Long-range FPV pilots who build their own aircraft need a bare 8-inch quadcopter frame. They buy it from model dealers and fit their own motors, boards, cameras and battery, so it must accept the common sizes of each.

They fly far from home, over wet grass and rough ground, and crash now and then. A bent arm must be changeable in the field with one key, without lifting the boards. Every gram costs range. The frame travels in a carry case with propellers, aerials and cameras removed.

The maker is a small sheet-routing shop. It has no carbon-fibre sheet, and its printers can't run rubbery plastics.

| Need | Target or limit |
|---|---|
| Yearly volume | 2,000 frames |
| Propellers | Four, 203.2 mm; discs at least 12 mm apart, never touching the frame |
| Full thrust | 25 N per motor |
| Battery; complete craft | 0.9 kg, 50 mm wide; 1.6 kg |
| Bare frame mass | 240 g at most |
| Case space | 370 mm wide, 330 mm long, 45 mm high |
| Motors | M3 screws on 16 or 19 mm circles or a 16 mm square; bells to 40 mm across |
| Boards | Three places, each with 20 and 30.5 mm square M3 patterns; 18 mm headroom over the central one |
| FPV camera | 19 mm wide, one M2 screw a side, tilt 0 to 40° |
| Action-camera tray | Four dampers in 6.5 mm holes: front pair 63 mm apart, rear pair 72 mm, rows 34 mm apart |
| Satellite receiver | 22 × 20 × 6 mm, level when the craft flies 45° nose-down |
| Aerials | One SMA bulkhead socket; two 3 mm tubes, clear of the propellers |

The designer's answer:

**1. What full throttle does to the frame**

Four motors give 100 N on a 1.6 kg craft. The battery then presses on its seat with 100 × 0.9 / 1.6 = 56 N. Each arm carries 25 N at its far end. These two loads size the metal. The propeller gaps set how far it may bend.

**2. Rotor places: wide in front, narrower behind**

The rotor rows are 220 mm apart. The front motors are 286 mm apart and the rear ones 267 mm, a diagonal of 353 mm. Front and rear discs clear each other by 17 mm.

The action-camera tray sets the front width. Its rear dampers need ears that reach 41.5 mm from the centre line, close to the height of the propellers. At 286 mm the discs pass those ears by 3.4 mm. With the rear spacing of 267 mm they would overlap them by 5.8 mm. The tail has no such ears, and at 267 mm the discs pass the top plate's tail lobes by 6.8 mm. Wider rear arms would only add weight.

**3. One deck, with the boards in a row**

Stacking the electronics on two decks would shorten the body. But another 23 mm bay and 2 mm plate on a 37 mm frame makes 62 mm, and the case allows 45. So the three board places lie in line, at 91 and 9.5 mm ahead of the origin and 65.5 mm behind it. The battery lies on top.

**4. Separate arms in a 9 mm sandwich**

A frame routed in one piece needs no joints, but one bent arm would scrap it. I use four arms, clamped between a 2 mm base plate and a 2 mm middle plate.

- Each arm has two M3 screws from below. One enters a press nut in the middle plate, the other a standoff.
- The root ends in an open fork round a screw place of the 30.5 mm board pattern. With its two screws out, and any board screw there slackened, the arm draws straight outward.
- A front arm's thrust acts 127 mm from its outer screw, and the fork lies 27 mm further in. The prying force at the fork is 25 × 127 / 27, about 120 N. At 0.8 N m a screw clamps with about 0.8 / (0.2 × 0.003) = 1,300 N.
- The arms are flat and alike on both faces, so one front and one rear pattern serve both sides.

**5. Arms that are light but don't let the propeller reach the ears**

Carbon sheet is out. Alloys 6061 and 7075 are about equally stiff, but 7075-T6 yields near 500 MPa, well above 6061, so it survives harder knocks before it stays bent. The arms and plates are 7075-T6, anodised dark grey against wet.

A solid 5 mm arm is heavy. Grooves along both edges leave an I-section with 0.8 mm flanges. At 99 mm from the rotor, the section falls from 74 to 36 mm², while its second moment falls only from 154 to 117 mm⁴.

- Stress there: 25 × 99 × 2.5 / 117 = 53 MPa.
- Rise of the motor, with the arm held at the clamp's edge: 25 × 121.5³ / (3 × 71,000 × 117) = 1.8 mm.

With the give of the clamp I estimate 2.6 mm of rise and 1.7° of tilt. A disc 30 mm above the arm then moves inward by 0.9 mm, and 2.5 mm of the ear gap remains, less up to about 0.5 mm if the arm swings in its 3.1 mm screw holes.

The motor pad has four radial slots that take all three screw patterns. Beyond it, a blunt tip reaches 25.6 mm from the rotor axis, past the 20 mm radius of the largest bell, and meets an obstacle in line with the arm before the bell does. Straight ahead, the largest bell still leads the front tip by 5 mm.

**6. Plates that keep metal only where something bears**

The plates are pocketed 1.4 mm deep from below. A 0.6 mm floor, rims, ribs and a boss at every screw remain. The ribs of the top plate run under the battery, from post to post and toward the camera ears.

Short standoffs of 23 mm join the middle and top plates. Long ones of 30 mm join the base and top plates at nose and tail. The difference is one arm plus one plate, so both stock lengths bring the top plate level. The press nuts stand 1.5 mm high, which leaves 21.5 mm for the boards.

**7. Soft holders at nose and tail**

The camera cheeks and tail holder are TPU. Their 4.7 mm sleeves stretch on to the 5 mm standoffs and fill the height between the plates, so they need no screws. Metal brackets would need fasteners and would pass a knock straight to the camera.

The camera pivots at mid-height, 15 mm from each plate. The corners of a 19 mm square body swing at 13.4 mm, so it turns freely.

The receiver tray slopes 45° down to the rear, which brings it level in fast flight. The aerial stubs rise at 48°. A straight tube crosses the edge of the rear disc about 45 mm above the motor pads.

**8. Leads**

Motor leads run along the arms. Slots in the base and middle plates take a cable tie. The battery lead can drop through the round notch at the tail, and the receiver's lead leaves through a window in its tray.

**Making**

- Arms and plates: milled from 5 and 2 mm sheet. Inside corners are at least 1.5 mm in radius, for a 2.5 mm cutter. At 2,000 a year this needs no dedicated tooling.
- Cheeks and tail holder: injection moulded, since the printers can't run TPU. The tail holder's mould has no slides; its slanted aerial bores are drilled in a jig.
- Battery pad: self-adhesive sponge, cut in one stroke on a steel-rule die.
- Bought: four standoffs of each length, eight press nuts, and M3 button screws: twelve × 8, four × 12 and four × 14 mm.

**Assembly**

1. Put the twelve lower screws through the base plate and stand it on their heads.
2. Drop each arm over its two screws.
3. Press the nuts into the middle plate, lay it on, and run in the four arm screws.
4. Spin on the standoffs.
5. Push on the cheeks and the tail holder.
6. Fit the top plate with eight screws, then the pad. All screws take medium threadlocker.

**Check against the brief**

| Target | Verdict |
|---|---|
| 2,000 a year | Processes suit it; output to be tested |
| Disc spacing, 12 mm | Met: 17 mm |
| No contact with frame | Met at rest as drawn: 3.4 mm; hole play and full thrust to be tested |
| 25 N per motor | Strength met: 53 MPa in the arm, an estimated 70 MPa at the highest spot, against about 500 at yield and, before anodising, 160 in fatigue; stiffness to be tested |
| Battery, 0.9 kg | To be tested at 56 N; its 50 mm width fits between screw heads 58 mm apart |
| Complete craft, 1.6 kg | Used for the loads; to be weighed as built |
| Mass, 240 g | To be weighed: the pieces add up to an estimated 213 g, under the limit but above my own aim of 196 g |
| Case | Met by the bare frame: 330 × 295 × 37 mm; height with motors fitted to be tested |
| Motor patterns and bells | Met: slots span radii of 8 to 11.4 mm, and the patterns need 8, 9.5 and 11.3; the tip passes a 40 mm bell |
| Boards and headroom | Met: both patterns at all three places; 21.5 mm against 18 |
| Camera tilt | Met for a body 19 mm square; room for it ahead of a large board in the front place to be tested |
| Action-camera tray | Holes met; vibration to be tested |
| Receiver angle | Met: 45°; the pocket is drawn for 22 × 20 × 6 mm, with 0.3 mm of grip in length and depth |
| Socket and aerials | Met for straight tubes: 45 mm above the pads, with the disc at 30; the socket has a 6.4 mm hole |
| Arm change | Two screws out, any board screw at the fork slackened, one 2 mm key, which the motor's screws must fit too. To be tested: if the round standoff turns with its root screw, its top end must be locked harder |

These weak spots stay open:

- The ear gap is small, so the tray mustn't overhang the ears. The dealers' listing must say so.
- Grooved arms are soft in twist, and the nose with an action camera may resonate near 50 Hz. Both need a flight test; if the nose does resonate, the top plate needs a thicker floor there, and if the arms twist too far, they need shallower grooves.
- A hard crash leaves aluminium bent. Arms can be changed; drop tests must show whether the plates need more metal.
- Screw heads stand 0.15 mm above the pad, so a battery wider than 58 mm would rest on them.

design.py (build123d, millimetres) builds the pieces and their assembly, and ends with product, the parts list, where each made piece names the folder of its shop programs. Its other words: bodies: what moves as one, the first standing still; joins: how the copies of a body hold; order: each copy with the way it comes from, and how far; carries: the load of its use; yearly: how many are made in a year; spec: the ratings, loads, sizes and flows of such a product; tools: tool points with their payload.

FILE: design.py
"""8-inch H-type FPV quadcopter frame, as it is sold: without motors, propellers, boards, camera and battery.

x runs across, y toward the tail, z up. The origin lies on the floor, midway between the two rows of motors.
"""

import math
from collections import namedtuple

from build123d import *


# An outline is a list of corners (x, y, radius) and of rounds that it wraps; a round with a negative radius is a hollow.
Round = namedtuple("Round", "x y r")
UP, DOWN = (0, 0, 1), (0, 0, -1)

SHEET = "aluminium 7075-T6"
PLATE = 2
ARM = 5
PAD = 1.5  # closed-cell CR sponge
CORNER = 1.5  # smallest inside radius, for a 2.5 mm cutter
LEAD_IN = 0.3  # on the side of a hole that its screw or post enters
# Each plate is pocketed from below to a floor, with a rim along every edge, a boss round every screw, and ribs
FLOOR, RIM, RIB, BOSS, CLAMP_BOSS, POST_LAND = 0.6, 1, 1.5, 3, 4, 8
LEAST_FIELD = 4  # mm2; smaller ones stay solid
# Each arm is grooved along both edges to an I-section with flat faces
FLANGE, GROOVE_RUN_OUT = 0.8, 12.5
NECK_WEB, ROOT_WEB, GROOVE_FROM = 2.6, 3.8, -23
FRONT_GROOVES, REAR_GROOVES = (-121, -113), (-109, -121)  # where the left and the right one begin to run out, short of the screws

# Fasteners: ISO 7380 M3 button screws, M3 press nuts, round M3 standoffs in stock lengths
M3, M3_CORE, M3_PITCH, M3_CLEAR = 3, 2.5, 0.5, 3.2
ROOT_HOLE = 3.1  # a closer fit where two screws set an arm's heading
HEAD_PASS = 6.2  # lets a screw's head through
HEAD_D, HEAD_H, HEAD_RIM, HEAD_FLAT = 5.7, 1.65, 0.25, 2.6
SOCKET_AF, SOCKET_DEPTH = 2, 1.1
PLATE_SCREW, NUT_SCREW, ROOT_SCREW = 8, 12, 14
# The nut is a self-clinching SP-M3-2, hard enough for 7075. Its seat has the standard size and keeps a sharp edge, which the clinching ring bites into.
NUT_D, NUT_H, NUT_SHANK_D, NUT_SHANK_H, NUT_SEAT = 6.35, 1.5, 4.2, 1.4, 4.25
CLINCH_D, CLINCH_H = 4.45, 0.8  # the serrated ring, at its mean diameter
STANDOFF_D, STANDOFF_THREAD, STANDOFF_CHAMFER, THREAD_MOUTH = 5, 7.5, 0.2, 3.3
SHORT_STANDOFF = 23
LONG_STANDOFF = SHORT_STANDOFF + PLATE + ARM

# Cheeks and tail holder are soft, and stretch on to the long standoffs with sleeves that reach from base plate to top plate
SLEEVE_D, GRIP_BORE, DRAFT = 8.2, STANDOFF_D - 0.3, 0.6

# Undersides of the layers; the frame rests on its lower screw heads
Z_BASE = HEAD_H
Z_ARM = Z_BASE + PLATE
Z_MIDDLE = Z_ARM + ARM
Z_DECK = Z_MIDDLE + PLATE
Z_TOP = Z_DECK + SHORT_STANDOFF
Z_PAD = Z_TOP + PLATE
Z_CAMERA = (Z_ARM + Z_TOP) / 2

# Rotor axes, and the headings of the arms on the +x side
FRONT_SPAN, REAR_SPAN, ROW_SPAN, LENGTH_OVER_TIPS = 286, 267, 220, 253
FRONT_MOTOR, FRONT_HEADING = (FRONT_SPAN / 2, -ROW_SPAN / 2), -32.5
REAR_MOTOR, REAR_HEADING = (REAR_SPAN / 2, ROW_SPAN / 2), 41

# Screw places on the +x side. Each arm has one screw into a press nut and one into a standoff.
NOSE_POST, FRONT_POST, REAR_POST, TAIL_POST = (22.5, -138.5), (34.5, -44), (32, 33), (20.5, 113.5)
FRONT_NUT, REAR_NUT = (31, -31), (31, 14)
LOBE, ROOT_LOBE, SHOULDER = 4.7, 5.5, 4  # radii round the screws

# Three board stations, each with the standard 20 x 20 and 30.5 x 30.5 patterns
SMALL_PATTERN, LARGE_PATTERN = 20, 30.5
NOSE_STATION, STACK_STATION, VIDEO_STATION = -91, -9.5, 65.5

# Motor pad, about the rotor axis with x outward. The slots take M3 screws on the standard 16 and 19 circles and the 16 square.
SHAFT_HOLE = 7.5
SLOT_FROM, SLOT_TO = 8, 11.4
PAD_LOBE_AT, PAD_LOBE, PAD_WAIST = 7.5, 4.8, 9.3
TIP_R = 3.1
TIP_AT = (LENGTH_OVER_TIPS - ROW_SPAN - 2 * TIP_R) / (math.sin(math.radians(REAR_HEADING)) - math.sin(math.radians(FRONT_HEADING)))
TIP_WINDOW = [(9, 0, 2), (16.3, -5.6, 2), (24, 0, 2), (16.3, 5.6, 2)]
ARM_FLANK = [(-99, 7.2, 240), (-20.5, 5.4, 18)]
# The roots, between the plates: each narrows to a fork round a stack screw, and has a window
FRONT_HEEL = [(-141, 11.7, 10), (-131, -10.6, 10)]  # where the left and the right flank stop widening
REAR_HEEL = (-143, -11.7, 10)  # the left flank wraps the post's screw
FORK_PAST, FORK_HALF, FORK_SLOT = 2.5, 5, 3.4
FRONT_ROOT_WINDOW = [(-132.5, -8, CORNER), (-132.5, 0, CORNER), (-140, 2, 3), (-143.5, 7.5, CORNER), (-149.5, 6, CORNER), (-149.5, -1.5, CORNER)]
REAR_ROOT_WINDOW = [(-130.5, 1, CORNER), (-133.5, 8, 2), (-153.5, 3, CORNER), (-153.5, -5, CORNER), (-146, -7.5, CORNER), (-143, -1, 3)]

# Top plate, +x half from the nose to the tail
FRONT_EAR, BACK_EAR, EAR_R, EAR_HOLE = (31.5, -116.5), (36, -82.5), 5.5, 6.5
TOP_HALF, TOP_TAIL_HALF, TAIL_NOTCH = 24, 19.2, 15.5
TOP_OUTLINE = [
    Round(0, -114.5, -18.5), (26.2, -119.5, 5), Round(*NOSE_POST, LOBE), Round(*FRONT_EAR, EAR_R),
    Round(37.3, -99.8, -11.3), Round(*BACK_EAR, EAR_R), (TOP_HALF, -77.4, 8),
    (TOP_HALF, FRONT_POST[1] - LOBE, 2.5), Round(*FRONT_POST, LOBE), (TOP_HALF, -36.5, 7),
    (TOP_HALF, 26.5, 5), Round(*REAR_POST, LOBE), (TOP_TAIL_HALF, 46, 12),
    (TOP_TAIL_HALF, 92.5, 8), (TAIL_POST[0] + LOBE, 101, 6), Round(*TAIL_POST, LOBE), Round(0, TAIL_POST[1], -TAIL_NOTCH),
]
CHEVRON_PITCH, CHEVRON_ROWS, CHEVRON_HEIGHT = 25, 3, 11
WIDE_CHEVRON = (6, 18, -28, 11.5)  # inner x, outer x, y of the first one's rear corner, sweep
NARROW_CHEVRON = (4, 14, 42, 9)
STRAP_WINDOW = [(11.5, -75.5, CORNER), (14.5, -77, 2), (19.7, -74, 2), (19.7, -51.8, CORNER), (11.5, -55.5, 4)]
EAR_WINDOW = [(8.3, -92, 2), (14, -95.3, 4), (23, -93, 2), (15, -82.8, 2.5), (8.3, -87.5, 2.5)]
LEAD_WINDOW = [(0, -79.7, 10), (6.3, -81.2, 2), (6.3, -66.5, CORNER), (4, -65.2, CORNER), (0, -68.5, CORNER)]
NOSE_HOLE_Y = -87.3
TOP_RIBS = [  # a spine under the battery, rails past the posts, ties from post to post, and rails under the camera ears
    [(0, -44), (0, 33)], [(23.2, -54), (23.2, -28)], [(23.2, 20), (18.4, 52)], [FRONT_POST, (0, FRONT_POST[1])], [REAR_POST, (0, REAR_POST[1])],
    [(8.8, -46), (8.8, -98)], [(22, -70), (26, -98)],
]

# Battery pad, +x half
PAD_OUTLINE = [
    (0, -66, 6), (12.5, -53.5, 8), (22, -50.3, 3), (27.3, -46, 3), (27.3, -41.5, 3), (22.5, -35, 6), (22.5, 27, 6),
    (25.5, 32, 4), (25, 38.5, 5), (17.7, 48, 10), (17.7, 67, 5), (15.8, 71.5, 2), (11.5, 71, 3), (0, 60.5, 3),
]

# Middle plate and base plate, +x halves. Both have the same edge round the arm screws.
WAIST = Round(49.5, -8.5, -22.5)
CLAMP_EDGE = [Round(*FRONT_POST, ROOT_LOBE), Round(*FRONT_NUT, ROOT_LOBE), WAIST, Round(*REAR_NUT, ROOT_LOBE), (34, 24, 15), Round(*REAR_POST, SHOULDER)]
MIDDLE_OUTLINE = [(0, -46, 30), (22, -51, 10), *CLAMP_EDGE, (22, 33, 8)]
BASE_HALF, BOARD_LOBE = 18.3, 6.5
BASE_NOSE = [(3.5, -144.7, 4), (9.5, -135.5, 3), Round(*NOSE_POST, LOBE), (BASE_HALF, -128.5, 10)]
BASE_FRONT_ROOT, BASE_REAR_ROOT = (BASE_HALF, -52, 8), (BASE_HALF, 31.5, 4)
BASE_TAIL = [(22, 100, 10), (22, 108, 5), Round(*TAIL_POST, SLEEVE_D / 2), Round(0, 104.3, -14.3)]
NOSE_DIAMOND = [(0, -142, CORNER), (6.4, -130.6, 3), (2.5, -122, 3)]
BASE_WINDOWS = [  # y of the middle, width, length, corner radius
    (-111.2, 14, 9.6, 3.5), (-93.7, 12.6, 16.6, 5.5), (-72.5, 12.6, 18, 3), (43, 15, 13, 3), (67, 15, 15, 4),
]
STACK_OPENING = [(4.7, -12, 2.5), (4.7, -4.7, 4), (12, -4.7, 2.5), (12, 4.7, 2.5), (4.7, 4.7, 4), (4.7, 12, 2.5)]
TIE_SLOT_AT, TIE_SLOT_LENGTH, TIE_SLOT_WIDTH, TIE_SLOT_ANGLE = (6, 24), 10, 4.2, 65
FRONT_FORK, REAR_FORK = ((LARGE_PATTERN / 2, STACK_STATION + way * LARGE_PATTERN / 2) for way in (-1, 1))
CLAMP_RIBS = [  # from each arm's screws to its fork, and across the body
    [(0, FRONT_POST[1]), FRONT_POST, FRONT_FORK], [FRONT_NUT, FRONT_FORK], [(0, REAR_POST[1]), REAR_POST, REAR_FORK], [REAR_NUT, REAR_FORK],
]
BASE_RIBS = [*CLAMP_RIBS, [(17.5, -62), FRONT_FORK], [REAR_FORK, (17.5, 44)], [(7, -102), (7, FRONT_POST[1])]]

# Camera cheek, on the +x side. The bay is that of a standard 19 mm micro camera, which tilts on two M2 screws.
CAMERA_BAY, CHEEK_WALL, CHEEK_BACK, CHEEK_BEVEL = 19, 3, -110, 5
CHEEK_OUTLINE = [
    (CAMERA_BAY / 2, CHEEK_BACK, 0.5), (CAMERA_BAY / 2, -126.5, 2), (20.5, -139.5, 0.5), (23.3, -137, 0.5), (19.5, -125, 4),
    (CAMERA_BAY / 2 + CHEEK_WALL, -121, 1), (CAMERA_BAY / 2 + CHEEK_WALL, CHEEK_BACK, 0.5),
]
CHEEK_HOLLOW = [(11.6, -122, 0.6), (12, -126.3, 2), (19.3, -134.9, 0.5), (20.5, -134.3, 0.5), (17.5, -126.3, 2)]
CAMERA_Y, M2_CLEAR, M2_HEAD_ROOM, M2_HEAD_SINK = -116.5, 2.2, 4.4, 0.6

# Tail holder, about the front edge of its tray's rim. The tray slopes down to the rear, so that the satellite receiver faces the sky in fast flight.
TRAY_Y, TRAY_Z, TRAY_SLOPE = 123.8, Z_TOP + 1.3, 45
TRAY = Plane.XY.rotated((-TRAY_SLOPE, 0, 0))
# Along and square to the tray
TRAY_HALF, TRAY_BACK, TRAY_DEPTH = 15.2, 23.4, 7.4
DECK_TOP, DECK_DROP, BUMPER_BEVEL = 1.4, 2.3, 1.5
# The pocket grips a standard 22 x 20 x 6 receiver (BN-220) all three ways: its back goes under the lips, its front snaps behind the sill,
# and two ledges, which the draft brings in by 0.15 to 0.3 each, press its sides.
RECEIVER_W, RECEIVER_L, RECEIVER_H, GRIP = 22, 20, 6, 0.3
POCKET_HALF, POCKET_BACK, POCKET_DEPTH = 12.7, 21.6, RECEIVER_H - GRIP
SILL_L, SILL_CATCH, SILL_H, SILL_LAND = POCKET_BACK - RECEIVER_L + GRIP, 1.2, 2.5, 0.8
SHELF_X, SHELF_W, SHELF_L, SHELF_H = -9.6, 11.2, 4.6, 2.2
RING_AT, RING_D, RING_TOP, RING_H, RING_RIB = 28, 11.4, 2.4, 2.5, 3
SMA_HOLE, SMA_FLATS = 6.4, 7.9  # for a standard SMA bulkhead socket, 1/4-36, whose 5/16 hexagon is keyed under the ring
# Seen from above
LIP_IN, LIP_FRONT, BUMPER_HALF = 7, 12, 19
DECK = [(TRAY_HALF, LIP_FRONT, 1.5), (TRAY_HALF, 15, 0.5), (BUMPER_HALF, 15, 1), (BUMPER_HALF, 21.5, 1), (TRAY_HALF, 21.5, 1), (10, 26, 9)]
BOW_WINDOW = [(5.6, 18.5, 0.5), (14.6, 18.5, 0.6), (9, 24.2, 7), (RING_RIB / 2, 24.2, 0.3), (5.6, 21.5, 1)]
LIP_WINDOW_LAP = 0.6  # a window under each lip lets the mould form it, and the receiver's lead leave
LIP_WINDOW_DRAFT, LIP_WINDOW_FLARE = 3, 0.7  # the window widens downward, since the mould's halves shut on each other along its walls
STRUT_IN, STRUT_OUT, STRUT_AHEAD, STRUT_FOOT = 14.8, 17.8, 2, 5
STUB_TIP, STUB_SPLAY, STUB_RISE = (22.6, 3.2, -2), 45, 48  # steep enough for the aerials to clear the rear propellers
STUB_L, STUB_D, STUB_ROOT_D = 18, 6.2, 6.8
STUB_BORE, STUB_SEAT, WIRE_HOLE = 2.8, 11, 1.6  # grips a standard 3 mm aerial tube, which stops on a shoulder; the wire goes on inward


def contour(nodes):
    """The face inside an anticlockwise list of corners and rounds, bounded by tangent lines and arcs."""
    centres = [Vector(n[0], n[1]) for n in nodes]
    wraps = [n.r if isinstance(n, Round) else 0 for n in nodes]
    ways = []
    for k in range(len(nodes)):
        span = centres[k] - centres[k - 1]
        ways.append(span.normalized().rotate(Axis.Z, -math.degrees(math.asin((wraps[k] - wraps[k - 1]) / span.length))))
    arcs = []
    for node, centre, wrap, way_in, way_out in zip(nodes, centres, wraps, ways, ways[1:] + ways[:1]):
        back = 0 if wrap else node[2] * math.tan(math.radians(way_in.get_angle(way_out)) / 2)
        start = centre + way_in.rotate(Axis.Z, -90) * wrap - way_in * back
        end = centre + way_out.rotate(Axis.Z, -90) * wrap + way_out * back
        arcs.append(Edge.make_tangent_arc(start, way_in, end))
    lines = [Edge.make_line(a @ 1, b @ 0) for a, b in zip(arcs, arcs[1:] + arcs[:1])]
    return Face(Wire([edge for pair in zip(arcs, lines) for edge in pair]))


def opposite(nodes):
    """The same nodes on the -x side, still anticlockwise."""
    return [Round(-n.x, n.y, n.r) if isinstance(n, Round) else (-n[0], *n[1:]) for n in reversed(nodes)]


def whole(half):
    return half + opposite([n for n in half if n[0]])


def symmetric(half):
    return contour(whole(half))


def pair(nodes):
    return [nodes, opposite(nodes)]


def both_sides(*places):
    return [(side * x, y) for x, y in places for side in (1, -1)]


def square(station, pitch):
    return both_sides((pitch / 2, station - pitch / 2), (pitch / 2, station + pitch / 2))


def chevrons(inner, outer, first, sweep, rows=CHEVRON_ROWS):
    tips = [first + row * CHEVRON_PITCH for row in range(rows)]
    return [window for y in tips for window in pair([
        (outer, y - CHEVRON_HEIGHT, 2), (outer, y, CORNER), (inner, y - sweep, 2), (inner, y - sweep - CHEVRON_HEIGHT, CORNER)])]


def board_lobes(station):
    """The base plate's edge where it swells round a station's outer holes."""
    x, reach = LARGE_PATTERN / 2, BOARD_LOBE + 1
    return [node for y in (station - x, station + x) for node in ((BASE_HALF, y - reach, 3), Round(x, y, BOARD_LOBE), (BASE_HALF, y + reach, 3))]


def on_arm(place, motor, heading):
    """A place on the frame, in an arm's own coordinates."""
    local = (Vector(place) - Vector(motor)).rotate(Axis.Z, -heading)
    return local.X, local.Y


def mouths(edges, *diameters):
    """The rims of the holes of these sizes."""
    return [edge for edge in edges.filter_by(GeomType.CIRCLE) if edge.is_closed and round(2 * edge.radius, 2) in diameters]


def groove_axes(ends):
    """For the left and the right groove, the centres of its run-outs at neck and root."""
    return [(Vector(GROOVE_FROM, side * (NECK_WEB / 2 + GROOVE_RUN_OUT)), Vector(end, side * (ROOT_WEB / 2 + GROOVE_RUN_OUT))) for side, end in zip((1, -1), ends)]


def arm(motor, heading, nut, post, stack_screw, heel, window, grooves):
    """An arm about its rotor axis, x outward. Turned over, it serves on the other side."""
    fork_x, fork_y = on_arm(stack_screw, motor, heading)
    end = fork_x - FORK_PAST
    left = [Round(PAD_LOBE_AT, PAD_LOBE_AT, PAD_LOBE), (0, PAD_WAIST, 7), Round(-PAD_LOBE_AT, PAD_LOBE_AT, PAD_LOBE), *ARM_FLANK[::-1]]
    right = [Round(n.x, -n.y, n.r) if isinstance(n, Round) else (n[0], -n[1], n[2]) for n in reversed(left)]
    root = [heel[0], (end, fork_y + FORK_HALF, 2), (end, fork_y + FORK_SLOT / 2, 0.8),
            Round(fork_x, fork_y, -FORK_SLOT / 2), (end, fork_y - FORK_SLOT / 2, 0.8), (end, fork_y - FORK_HALF, 2), heel[1]]
    with BuildPart() as part:
        extrude(contour([Round(TIP_AT, 0, TIP_R), *left, *root, *right]), ARM)
        extrude([contour(TIP_WINDOW), contour(window)], ARM, mode=Mode.SUBTRACT)
        with BuildSketch():
            Circle(SHAFT_HOLE / 2)
            with PolarLocations((SLOT_FROM + SLOT_TO) / 2, 4, start_angle=45):
                SlotCenterToCenter(SLOT_TO - SLOT_FROM, M3_CLEAR)
        extrude(amount=ARM, mode=Mode.SUBTRACT)
        with BuildSketch(Plane.XY.offset(FLANGE)):
            for start, stop in groove_axes(grooves):
                SlotCenterPoint((start + stop) / 2, stop, 2 * GROOVE_RUN_OUT)
        extrude(amount=ARM - 2 * FLANGE, mode=Mode.SUBTRACT)
        with Locations(on_arm(nut, motor, heading), on_arm(post, motor, heading)):
            Hole(ROOT_HOLE / 2)
        chamfer(mouths(part.edges(), ROOT_HOLE), LEAD_IN)
    return part.part


def make_front_arm():
    return arm(FRONT_MOTOR, FRONT_HEADING, FRONT_NUT, FRONT_POST, FRONT_FORK, FRONT_HEEL, FRONT_ROOT_WINDOW, FRONT_GROOVES)


def make_rear_arm():
    shoulder = Round(*on_arm(REAR_POST, REAR_MOTOR, REAR_HEADING), SHOULDER)
    return arm(REAR_MOTOR, REAR_HEADING, REAR_NUT, REAR_POST, REAR_FORK, [shoulder, REAR_HEEL], REAR_ROOT_WINDOW, REAR_GROOVES)


def pockets(plate, bosses, ribs):
    """The fields of a plate's underside between its rims, its bosses {radius: places} and its ribs, which are given for the +x half."""
    face = Pos(Z=-PLATE) * plate.faces().sort_by(Axis.Z)[-1]
    with BuildSketch() as cores:
        offset(Face(face.outer_wire()), -RIM - CORNER, mode=Mode.ADD)
        offset([Face(window) for window in face.inner_wires()], RIM + CORNER, mode=Mode.SUBTRACT)
        for radius, places in bosses.items():
            with Locations(places):
                Circle(radius + CORNER, mode=Mode.SUBTRACT)
        for rib in ribs:
            for start, stop in zip(both_sides(*rib), both_sides(*rib[1:])):
                SlotCenterPoint((Vector(start) + Vector(stop)) / 2, stop, RIB + 2 * CORNER, mode=Mode.SUBTRACT)
    return offset([core for core in cores.faces() if core.area > LEAST_FIELD], CORNER, mode=Mode.PRIVATE)


def clamp_openings():
    """What base and middle plate share: the cross under the stack, and two slots for a cable tie."""
    with BuildSketch() as openings:
        with Locations((0, STACK_STATION)):
            add(symmetric(STACK_OPENING))
        for place, side in zip(both_sides(TIE_SLOT_AT), (1, -1)):
            with Locations(place):
                SlotOverall(TIE_SLOT_LENGTH, TIE_SLOT_WIDTH, rotation=side * TIE_SLOT_ANGLE)
    return openings.sketch


POST_PLACES, END_PLACES = both_sides(FRONT_POST, REAR_POST), both_sides(NOSE_POST, TAIL_POST)
NUT_PLACES = both_sides(FRONT_NUT, REAR_NUT, FRONT_FORK, REAR_FORK)


def make_base_plate():
    edge = [*BASE_NOSE, *board_lobes(NOSE_STATION), BASE_FRONT_ROOT, *CLAMP_EDGE, BASE_REAR_ROOT, *board_lobes(VIDEO_STATION), *BASE_TAIL]
    board_places = [place for station in (NOSE_STATION, VIDEO_STATION) for pitch in (SMALL_PATTERN, LARGE_PATTERN) for place in square(station, pitch)]
    with BuildPart() as plate:
        extrude(symmetric(edge), PLATE)
        extrude(symmetric(NOSE_DIAMOND), PLATE, mode=Mode.SUBTRACT)
        extrude(clamp_openings(), PLATE, mode=Mode.SUBTRACT)
        with BuildSketch():
            for y, width, length, radius in BASE_WINDOWS:
                with Locations((0, y)):
                    RectangleRounded(width, length, radius)
        extrude(amount=PLATE, mode=Mode.SUBTRACT)
        # no arm lies under a small stack's screws, so their heads pass through and bear on the middle plate
        with Locations(square(STACK_STATION, SMALL_PATTERN)):
            Hole(HEAD_PASS / 2)
        bosses = {CLAMP_BOSS: POST_PLACES + NUT_PLACES + END_PLACES, BOSS: board_places}
        extrude(pockets(plate, bosses, BASE_RIBS), PLATE - FLOOR, UP, mode=Mode.SUBTRACT)
        with Locations(POST_PLACES + both_sides(FRONT_NUT, REAR_NUT)):
            Hole(ROOT_HOLE / 2)
        with Locations(END_PLACES + square(STACK_STATION, LARGE_PATTERN) + board_places):
            Hole(M3_CLEAR / 2)
        chamfer(mouths(plate.edges().group_by(Axis.Z)[0], ROOT_HOLE, M3_CLEAR), LEAD_IN)
    return plate.part


def make_middle_plate():
    board_places = square(STACK_STATION, SMALL_PATTERN)
    with BuildPart() as plate:
        extrude(symmetric(MIDDLE_OUTLINE), PLATE)
        extrude(clamp_openings(), PLATE, mode=Mode.SUBTRACT)
        extrude(pockets(plate, {CLAMP_BOSS: POST_PLACES + NUT_PLACES, BOSS: board_places}, CLAMP_RIBS), PLATE - FLOOR, UP, mode=Mode.SUBTRACT)
        with Locations(POST_PLACES):
            Hole(ROOT_HOLE / 2)
        with Locations(board_places):
            Hole(M3_CLEAR / 2)
        with Locations(NUT_PLACES):
            Hole(NUT_SEAT / 2)
        chamfer(mouths(plate.edges().group_by(Axis.Z)[0], ROOT_HOLE, M3_CLEAR), LEAD_IN)
    return plate.part


def make_top_plate():
    ears = both_sides(FRONT_EAR, BACK_EAR)
    with BuildPart() as plate:
        extrude(symmetric(TOP_OUTLINE), PLATE)
        for window in (*chevrons(*WIDE_CHEVRON), *chevrons(*NARROW_CHEVRON), *pair(STRAP_WINDOW), *pair(EAR_WINDOW), whole(LEAD_WINDOW)):
            extrude(contour(window), PLATE, mode=Mode.SUBTRACT)
        with Locations(ears, (0, NOSE_HOLE_Y)):
            Hole(EAR_HOLE / 2)
        extrude(pockets(plate, {POST_LAND: POST_PLACES, CLAMP_BOSS: END_PLACES, EAR_R: ears}, TOP_RIBS), PLATE - FLOOR, UP, mode=Mode.SUBTRACT)
        with Locations(POST_PLACES + END_PLACES):
            Hole(M3_CLEAR / 2)
        chamfer(mouths(plate.edges().group_by(Axis.Z)[-1], M3_CLEAR), LEAD_IN)
    return plate.part


PAD_WINDOWS = chevrons(*WIDE_CHEVRON) + chevrons(*NARROW_CHEVRON, rows=CHEVRON_ROWS - 1)


def make_battery_pad():
    with BuildPart() as pad:
        extrude(symmetric(PAD_OUTLINE), PAD)
        for window in PAD_WINDOWS:
            extrude(contour(window), PAD, mode=Mode.SUBTRACT)
    return pad.part


def standoff(length):
    with BuildPart() as post:
        Cylinder(STANDOFF_D / 2, length, align=(Align.CENTER, Align.CENTER, Align.MIN))
        chamfer(post.edges().filter_by(GeomType.CIRCLE), STANDOFF_CHAMFER)
        Hole(M3_CORE / 2)
        with Locations(Plane.XY.offset(length), -Plane.XY):
            CounterSinkHole(M3 / 2, THREAD_MOUTH / 2, STANDOFF_THREAD, 90)
    return post.part


def make_short_standoff():
    return standoff(SHORT_STANDOFF)


def make_long_standoff():
    return standoff(LONG_STANDOFF)


def make_camera_cheek():
    """About the height of the camera's axis. Alike above and below it, so that it serves on the other side when turned over."""
    half, inner_face = LONG_STANDOFF / 2, Plane.YZ.offset(CAMERA_BAY / 2)
    with BuildPart() as cheek:
        extrude(contour(CHEEK_OUTLINE), half, taper=DRAFT)
        extrude(Pos(Z=half) * -contour(CHEEK_HOLLOW), half, taper=DRAFT, mode=Mode.SUBTRACT)
        with BuildSketch(inner_face):
            with Locations((CHEEK_BACK, half)):
                RegularPolygon(CHEEK_BEVEL, 4)
        extrude(amount=CHEEK_WALL + 1, mode=Mode.SUBTRACT)
        with BuildSketch():
            with Locations(NOSE_POST):
                Circle(SLEEVE_D / 2)
        extrude(amount=half, taper=DRAFT)
        with Locations((*NOSE_POST, half)):
            CounterSinkHole(GRIP_BORE / 2, GRIP_BORE / 2 + LEAD_IN, half, 90)
        mirror(about=Plane.XY)
        with Locations(inner_face.offset(CHEEK_WALL).location * Pos(CAMERA_Y, 0)):
            Hole(M2_CLEAR / 2, CHEEK_WALL + 1)
            Hole(M2_HEAD_ROOM / 2, M2_HEAD_SINK)
    return cheek.part


def on_tray(along, above):
    """The y and z of a place along and above the tray's rim."""
    return tuple(TRAY.from_local_coords((0, along, above)))[1:]


def y_on_level(z, above):
    """Where a level of the tray passes the height z."""
    return (above - z * TRAY.z_dir.Z) / TRAY.z_dir.Y


def upright(plan, low, high, way=UP, draft=DRAFT):
    """A plan between two levels of the tray, with upright walls that are drafted toward way."""
    box = plan.bounding_box()
    bottom, top = ((above - y * TRAY.z_dir.Y) / TRAY.z_dir.Z for above, y in ((low, box.max.Y + 1), (high, box.min.Y - 1)))
    with BuildPart() as slab:
        extrude(Pos(Z=bottom) * plan if way == UP else Pos(Z=top) * -plan, top - bottom, taper=draft)
        split(bisect_by=TRAY.offset(low))
        split(bisect_by=TRAY.offset(high), keep=Keep.BOTTOM)
    return slab.part


SLEEVE_Y, SLEEVE_TOP = TAIL_POST[1] - TRAY_Y, Z_TOP - TRAY_Z
SLEEVE_TOPS = [(x, y, SLEEVE_TOP) for x, y in both_sides((TAIL_POST[0], SLEEVE_Y))]
STUB_ENDS = [Pos(side * STUB_TIP[0], *STUB_TIP[1:]) * Rot(Z=-side * STUB_SPLAY) * Rot(X=STUB_RISE - 90) for side in (1, -1)]


def receiver_pocket():
    with BuildPart() as pocket:
        for half, floor in ((POCKET_HALF, -DECK_DROP), (RECEIVER_W / 2, -POCKET_DEPTH)):
            plan = [(half, -TRAY_DEPTH, 0.5), (half, LIP_FRONT + LIP_WINDOW_LAP, 0.5), (LIP_IN, LIP_FRONT + LIP_WINDOW_LAP, 1.5), (LIP_IN, POCKET_BACK, 0.5)]
            add(upright(symmetric(plan), floor, RING_TOP, DOWN))
        split(bisect_by=Plane(TRAY.from_local_coords((0, POCKET_BACK, 0)), z_dir=-TRAY.y_dir))
    return pocket.part


def lip_windows():
    left, right, front, back = LIP_IN - LIP_WINDOW_LAP, POCKET_HALF - LIP_WINDOW_LAP, LIP_FRONT - LIP_WINDOW_LAP, on_tray(POCKET_BACK + GRIP, 0)[0]
    flare, radius = LIP_WINDOW_FLARE, LIP_WINDOW_FLARE + 0.5
    window = [(left - flare, front - flare, radius), (right + flare, front - flare, radius), (right + flare, back + flare, radius), (left - flare, back + flare, radius)]
    return [upright(contour(side), -TRAY_DEPTH - 1, 0, draft=LIP_WINDOW_DRAFT) for side in pair(window)]


def hexagon_seat():
    """Open both along the socket's axis and straight down."""
    with BuildPart() as seat:
        with BuildSketch(TRAY.offset(RING_TOP - RING_H)) as hexagon:
            with Locations((0, RING_AT)):
                RegularPolygon(SMA_FLATS / 2, 6, major_radius=False, rotation=30)
        extrude(amount=-DECK_DROP - 1)
        extrude(hexagon.sketch, DECK_DROP + 1, DOWN)
    return seat.part


def holder_moulding():
    """Drafted for a mould that opens along the sleeves."""
    foot = SLEEVE_TOP - LONG_STANDOFF + STRUT_FOOT
    lean = LONG_STANDOFF * math.tan(math.radians(DRAFT))
    with BuildPart() as holder:
        # struts, aerial stubs and sleeves
        with BuildSketch(Plane.YZ):
            Polygon((SLEEVE_Y - STRUT_AHEAD + lean, foot), on_tray(TRAY_BACK, -TRAY_DEPTH), on_tray(TRAY_BACK, -DECK_DROP),
                    (y_on_level(SLEEVE_TOP, -DECK_DROP), SLEEVE_TOP), (SLEEVE_Y - STRUT_AHEAD, SLEEVE_TOP), align=None)
        extrude(amount=STRUT_OUT, both=True)
        with BuildSketch(Plane.XZ):
            Polygon((STRUT_OUT - lean, foot), (STRUT_OUT, SLEEVE_TOP), (-STRUT_OUT, SLEEVE_TOP), (lean - STRUT_OUT, foot), align=None)
        extrude(amount=TRAY_BACK, both=True, mode=Mode.INTERSECT)
        with Locations(STUB_ENDS):
            Cone(STUB_ROOT_D / 2, STUB_D / 2, STUB_L, align=(Align.CENTER, Align.CENTER, Align.MAX))
        with BuildSketch(Plane.XZ):
            Polygon((STRUT_IN + lean, foot), (STRUT_IN, SLEEVE_TOP), (-STRUT_IN, SLEEVE_TOP), (-STRUT_IN - lean, foot), align=None)
        extrude(amount=TRAY_BACK, both=True, mode=Mode.SUBTRACT)
        with Locations(SLEEVE_TOPS):
            Cone(SLEEVE_D / 2 - lean, SLEEVE_D / 2, LONG_STANDOFF, align=(Align.CENTER, Align.CENTER, Align.MAX))
        with Locations([Pos(top) * Pos(Z=-LONG_STANDOFF) * Rot(X=180) for top in SLEEVE_TOPS]):
            CounterSinkHole(GRIP_BORE / 2, GRIP_BORE / 2 + LEAD_IN, LONG_STANDOFF, 90)
        # tray, and one deck from its lips to the bow that guards the antenna socket, with bevelled side bumpers
        with Locations(TRAY):
            Box(2 * TRAY_HALF, TRAY_BACK, TRAY_DEPTH, align=(Align.CENTER, Align.MIN, Align.MAX))
        add(upright(symmetric(DECK), -DECK_DROP, DECK_TOP))
        with BuildSketch(Plane(TRAY.y_dir * LIP_FRONT, TRAY.x_dir, -TRAY.y_dir)):
            with Locations(both_sides((BUMPER_HALF, DECK_TOP))):
                RegularPolygon(BUMPER_BEVEL, 4)
        extrude(amount=-TRAY_BACK, mode=Mode.SUBTRACT)
        add([upright(contour(window), -DECK_DROP - 1, RING_TOP, DOWN) for window in pair(BOW_WINDOW)], mode=Mode.SUBTRACT)
        # receiver pocket, with its sill, and a shelf for the lead on one side only
        add([receiver_pocket(), *lip_windows()], mode=Mode.SUBTRACT)
        with BuildSketch(Plane.YZ):
            sill = [(0, 0), (SILL_L, 0), (SILL_L, SILL_CATCH), (SILL_LAND, SILL_H), (0, SILL_H)]
            Polygon(*(on_tray(along, above - POCKET_DEPTH) for along, above in sill), align=None)
        extrude(amount=TRAY_HALF, both=True)
        with BuildSketch(TRAY.offset(-TRAY_DEPTH)):
            with Locations((SHELF_X, 0)):
                Rectangle(SHELF_W, SHELF_L, align=(Align.CENTER, Align.MAX))
        extrude(amount=SHELF_H)
        # antenna ring, with its rib to the bow, and the hexagon under it
        ring_y = on_tray(RING_AT, RING_TOP)[0]
        add(upright(Pos(0, ring_y) * Face(Wire.make_ellipse(RING_D / 2, RING_D / 2 * TRAY.z_dir.Z)), -DECK_DROP, RING_TOP))
        add(hexagon_seat(), mode=Mode.SUBTRACT)
        with Locations(TRAY * Pos(0, RING_AT, RING_TOP)):
            Hole(SMA_HOLE / 2, RING_H)
    return holder.part


def make_tail_holder():
    with BuildPart() as holder:
        add(holder_moulding())
        with Locations(STUB_ENDS):
            CounterSinkHole(STUB_BORE / 2, STUB_BORE / 2 + LEAD_IN, STUB_SEAT, 90)
            Hole(WIRE_HOLE / 2, STUB_L + 1)
    return holder.part


def make_button_screw(length):
    with BuildPart() as screw:
        with BuildSketch(Plane.XZ):
            with BuildLine():
                Polyline((HEAD_FLAT / 2, HEAD_H), (0, HEAD_H), (0, -length), (M3_CORE / 2, -length), (M3 / 2, (M3 - M3_CORE) / 2 - length),
                         (M3 / 2, 0), (HEAD_D / 2, 0), (HEAD_D / 2, HEAD_RIM))
                RadiusArc((HEAD_D / 2, HEAD_RIM), (HEAD_FLAT / 2, HEAD_H), -M3)
            make_face()
        revolve(axis=Axis.Z)
        with BuildSketch(Plane.XY.offset(HEAD_H)):
            RegularPolygon(SOCKET_AF / 2, 6, major_radius=False)
        extrude(amount=-SOCKET_DEPTH, mode=Mode.SUBTRACT)
    return screw.part


def make_press_nut():
    with BuildPart() as nut:
        Cylinder(NUT_D / 2, NUT_H, align=(Align.CENTER, Align.CENTER, Align.MIN))
        chamfer(nut.edges().sort_by(Axis.Z)[-1], 0.2)
        Cylinder(NUT_SHANK_D / 2, NUT_SHANK_H, align=(Align.CENTER, Align.CENTER, Align.MAX))
        Cylinder(CLINCH_D / 2, CLINCH_H, align=(Align.CENTER, Align.CENTER, Align.MAX))
        Hole(M3 / 2)
    return nut.part


def arm_places(motor, heading):
    """The +x arm, and the -x one, which lies on its other face."""
    x, y = motor
    return [Pos(x, y, Z_ARM) * Rot(Z=heading), Pos(-x, y, Z_MIDDLE) * Rot(Y=180) * Rot(Z=heading)]


def from_below(places):
    return [Pos(x, y, Z_BASE) * Rot(X=180) for x, y in places]


def copies(name, last, first=1):
    return [f"{name}-{k}" for k in range(first, last + 1)]


def bought_standoff(length):
    threads = [{"male": False, "d": M3, "pitch": M3_PITCH, "from": [0, 0, z], "to": [0, 0, z + way * STANDOFF_THREAD]} for z, way in ((0, 1), (length, -1))]
    return {"bought": f"round aluminium standoff M3 x {length}, {STANDOFF_D} across, tapped at both ends",
            "material": "aluminium 6061-T6", "finish": "#1b1b1d anodised", "threads": threads}


if __name__ == "__main__":
    front_arm, rear_arm, cheek, nut = make_front_arm(), make_rear_arm(), make_camera_cheek(), make_press_nut()
    short_standoff, long_standoff = make_short_standoff(), make_long_standoff()
    plate_screw, nut_screw, root_screw = (make_button_screw(length) for length in (PLATE_SCREW, NUT_SCREW, ROOT_SCREW))
    assembly = Compound(children=[
        Pos(0, 0, Z_BASE) * make_base_plate(),  # Base plate-1
        *[place * front_arm for place in arm_places(FRONT_MOTOR, FRONT_HEADING)],  # Front arm
        *[place * rear_arm for place in arm_places(REAR_MOTOR, REAR_HEADING)],  # Rear arm
        Pos(0, 0, Z_MIDDLE) * make_middle_plate(),  # Middle plate-1
        *[Pos(x, y, Z_DECK) * nut for x, y in NUT_PLACES],  # Press nut
        *[place * nut_screw for place in from_below(both_sides(FRONT_NUT, REAR_NUT))],  # Arm screw
        *[place * root_screw for place in from_below(POST_PLACES)],  # Root screw
        *[Pos(x, y, Z_DECK) * short_standoff for x, y in POST_PLACES],  # Short standoff
        *[Pos(x, y, Z_ARM) * long_standoff for x, y in END_PLACES],  # Long standoff
        *[place * plate_screw for place in from_below(END_PLACES)],  # Plate screw
        Pos(0, 0, Z_CAMERA) * cheek,  # Camera cheek-1
        Pos(0, 0, Z_CAMERA) * Rot(Y=180) * cheek,  # Camera cheek-2
        Pos(0, TRAY_Y, TRAY_Z) * make_tail_holder(),  # Tail holder-1
        Pos(0, 0, Z_TOP) * make_top_plate(),  # Top plate-1
        *[Pos(x, y, Z_PAD) * plate_screw for x, y in POST_PLACES + END_PLACES],  # Plate screw
        Pos(0, 0, Z_PAD) * make_battery_pad(),  # Battery pad-1
    ])

ROUTED = {"material": SHEET, "finish": "#3e3f3f anodised"}
SOFT = {"material": "TPU", "finish": "#262626 plastic"}
ARMS = copies("Front arm", 2) + copies("Rear arm", 2)
BATTERY_KG, CRAFT_KG, THRUST = 0.9, 1.6, 25

product = {
    "name": "8-inch H-type FPV quadcopter frame",
    "yearly": 2000,
    "pieces": {
        "Base plate": {"folder": "base_plate", **ROUTED},
        "Middle plate": {"folder": "middle_plate", **ROUTED},
        "Top plate": {"folder": "top_plate", **ROUTED},
        "Front arm": {"folder": "front_arm", **ROUTED},
        "Rear arm": {"folder": "rear_arm", **ROUTED},
        "Camera cheek": {"folder": "camera_cheek", **SOFT},
        "Tail holder": {"folder": "tail_holder", **SOFT},
        "Battery pad": {"folder": "battery_pad", "material": "foam", "finish": "#272a29 rubber"},
        "Short standoff": bought_standoff(SHORT_STANDOFF),
        "Long standoff": bought_standoff(LONG_STANDOFF),
        "Press nut": {"bought": "self-clinching press nut SP-M3-2, hardened stainless", "material": "stainless steel", "finish": "stainless steel", "grams": 0.35,
                      "threads": [{"male": False, "d": M3, "pitch": M3_PITCH, "from": [0, 0, NUT_H], "to": [0, 0, -NUT_SHANK_H]}]},
        "Plate screw": {"bought": f"ISO7380 M3x{PLATE_SCREW}", "finish": "stainless steel"},
        "Arm screw": {"bought": f"ISO7380 M3x{NUT_SCREW}", "finish": "stainless steel"},
        "Root screw": {"bought": f"ISO7380 M3x{ROOT_SCREW}", "finish": "stainless steel"},
    },
    # One rigid body: the rotor axes, the camera's tilt and all electrics come with the builder's parts, for which the frame has the seats.
    "bodies": {"frame": ["Base plate-1"]},
    "joins": [
        *[[nut, "Middle plate-1", "press"] for nut in copies("Press nut", len(NUT_PLACES))],
        ["Camera cheek-1", "Long standoff-1", "press"],
        ["Camera cheek-2", "Long standoff-2", "press"],
        ["Tail holder-1", "Long standoff-3", "press"],
        ["Tail holder-1", "Long standoff-4", "press"],
        ["Battery pad-1", "Top plate-1", "glue"],  # self-adhesive
    ],
    # The twelve lower screws go into the base plate first, and stand on their heads on the bench as pilots: each arm drops over two,
    # the middle plate follows as the arm screws are run into its nuts, and the standoffs are spun on to the other eight.
    "order": [
        {"put": ["Base plate-1"]},
        {"put": copies("Arm screw", 4) + copies("Root screw", 4) + copies("Plate screw", 4), "from": DOWN, "travel": 20},
        {"put": ARMS, "from": UP, "travel": 20},
        {"group": "clamp", "steps": [{"put": ["Middle plate-1"]}, {"put": copies("Press nut", len(NUT_PLACES)), "from": UP, "travel": 10}]},
        {"put": ["@clamp"], "from": UP, "travel": 20},
        {"put": copies("Short standoff", 4), "from": UP, "travel": 20},
        {"put": copies("Long standoff", 4), "from": UP, "travel": 20},
        {"put": copies("Camera cheek", 2), "from": UP, "travel": 40},
        {"put": ["Tail holder-1"], "from": UP, "travel": 40},
        {"put": ["Top plate-1"], "from": UP, "travel": 20},
        {"put": copies("Plate screw", 12, first=5), "from": UP, "travel": 20},
        {"put": ["Battery pad-1"], "from": UP, "travel": 20},
    ],
    "tools": [{"on": "Battery pad-1", "at": [0, 0, Z_PAD + PAD], "payload_kg": BATTERY_KG}],
    "carries": [{"on": ["Battery pad-1"], "newtons": round(len(ARMS) * THRUST * BATTERY_KG / CRAFT_KG)}],  # the battery in a full-throttle climb
    "spec": {
        "grams": 196,
        "mates": [["Base plate-1", f"holes {SMALL_PATTERN}"], ["Base plate-1", f"holes {LARGE_PATTERN}"],
                  ["Middle plate-1", f"holes {SMALL_PATTERN}"], ["Middle plate-1", f"holes {LARGE_PATTERN}"]],
        "loads": [{"on": name, "newtons": THRUST, "way": UP, "at": [x, y, Z_MIDDLE]}
                  for name, (x, y) in zip(ARMS, both_sides(FRONT_MOTOR, REAR_MOTOR))],
    },
}
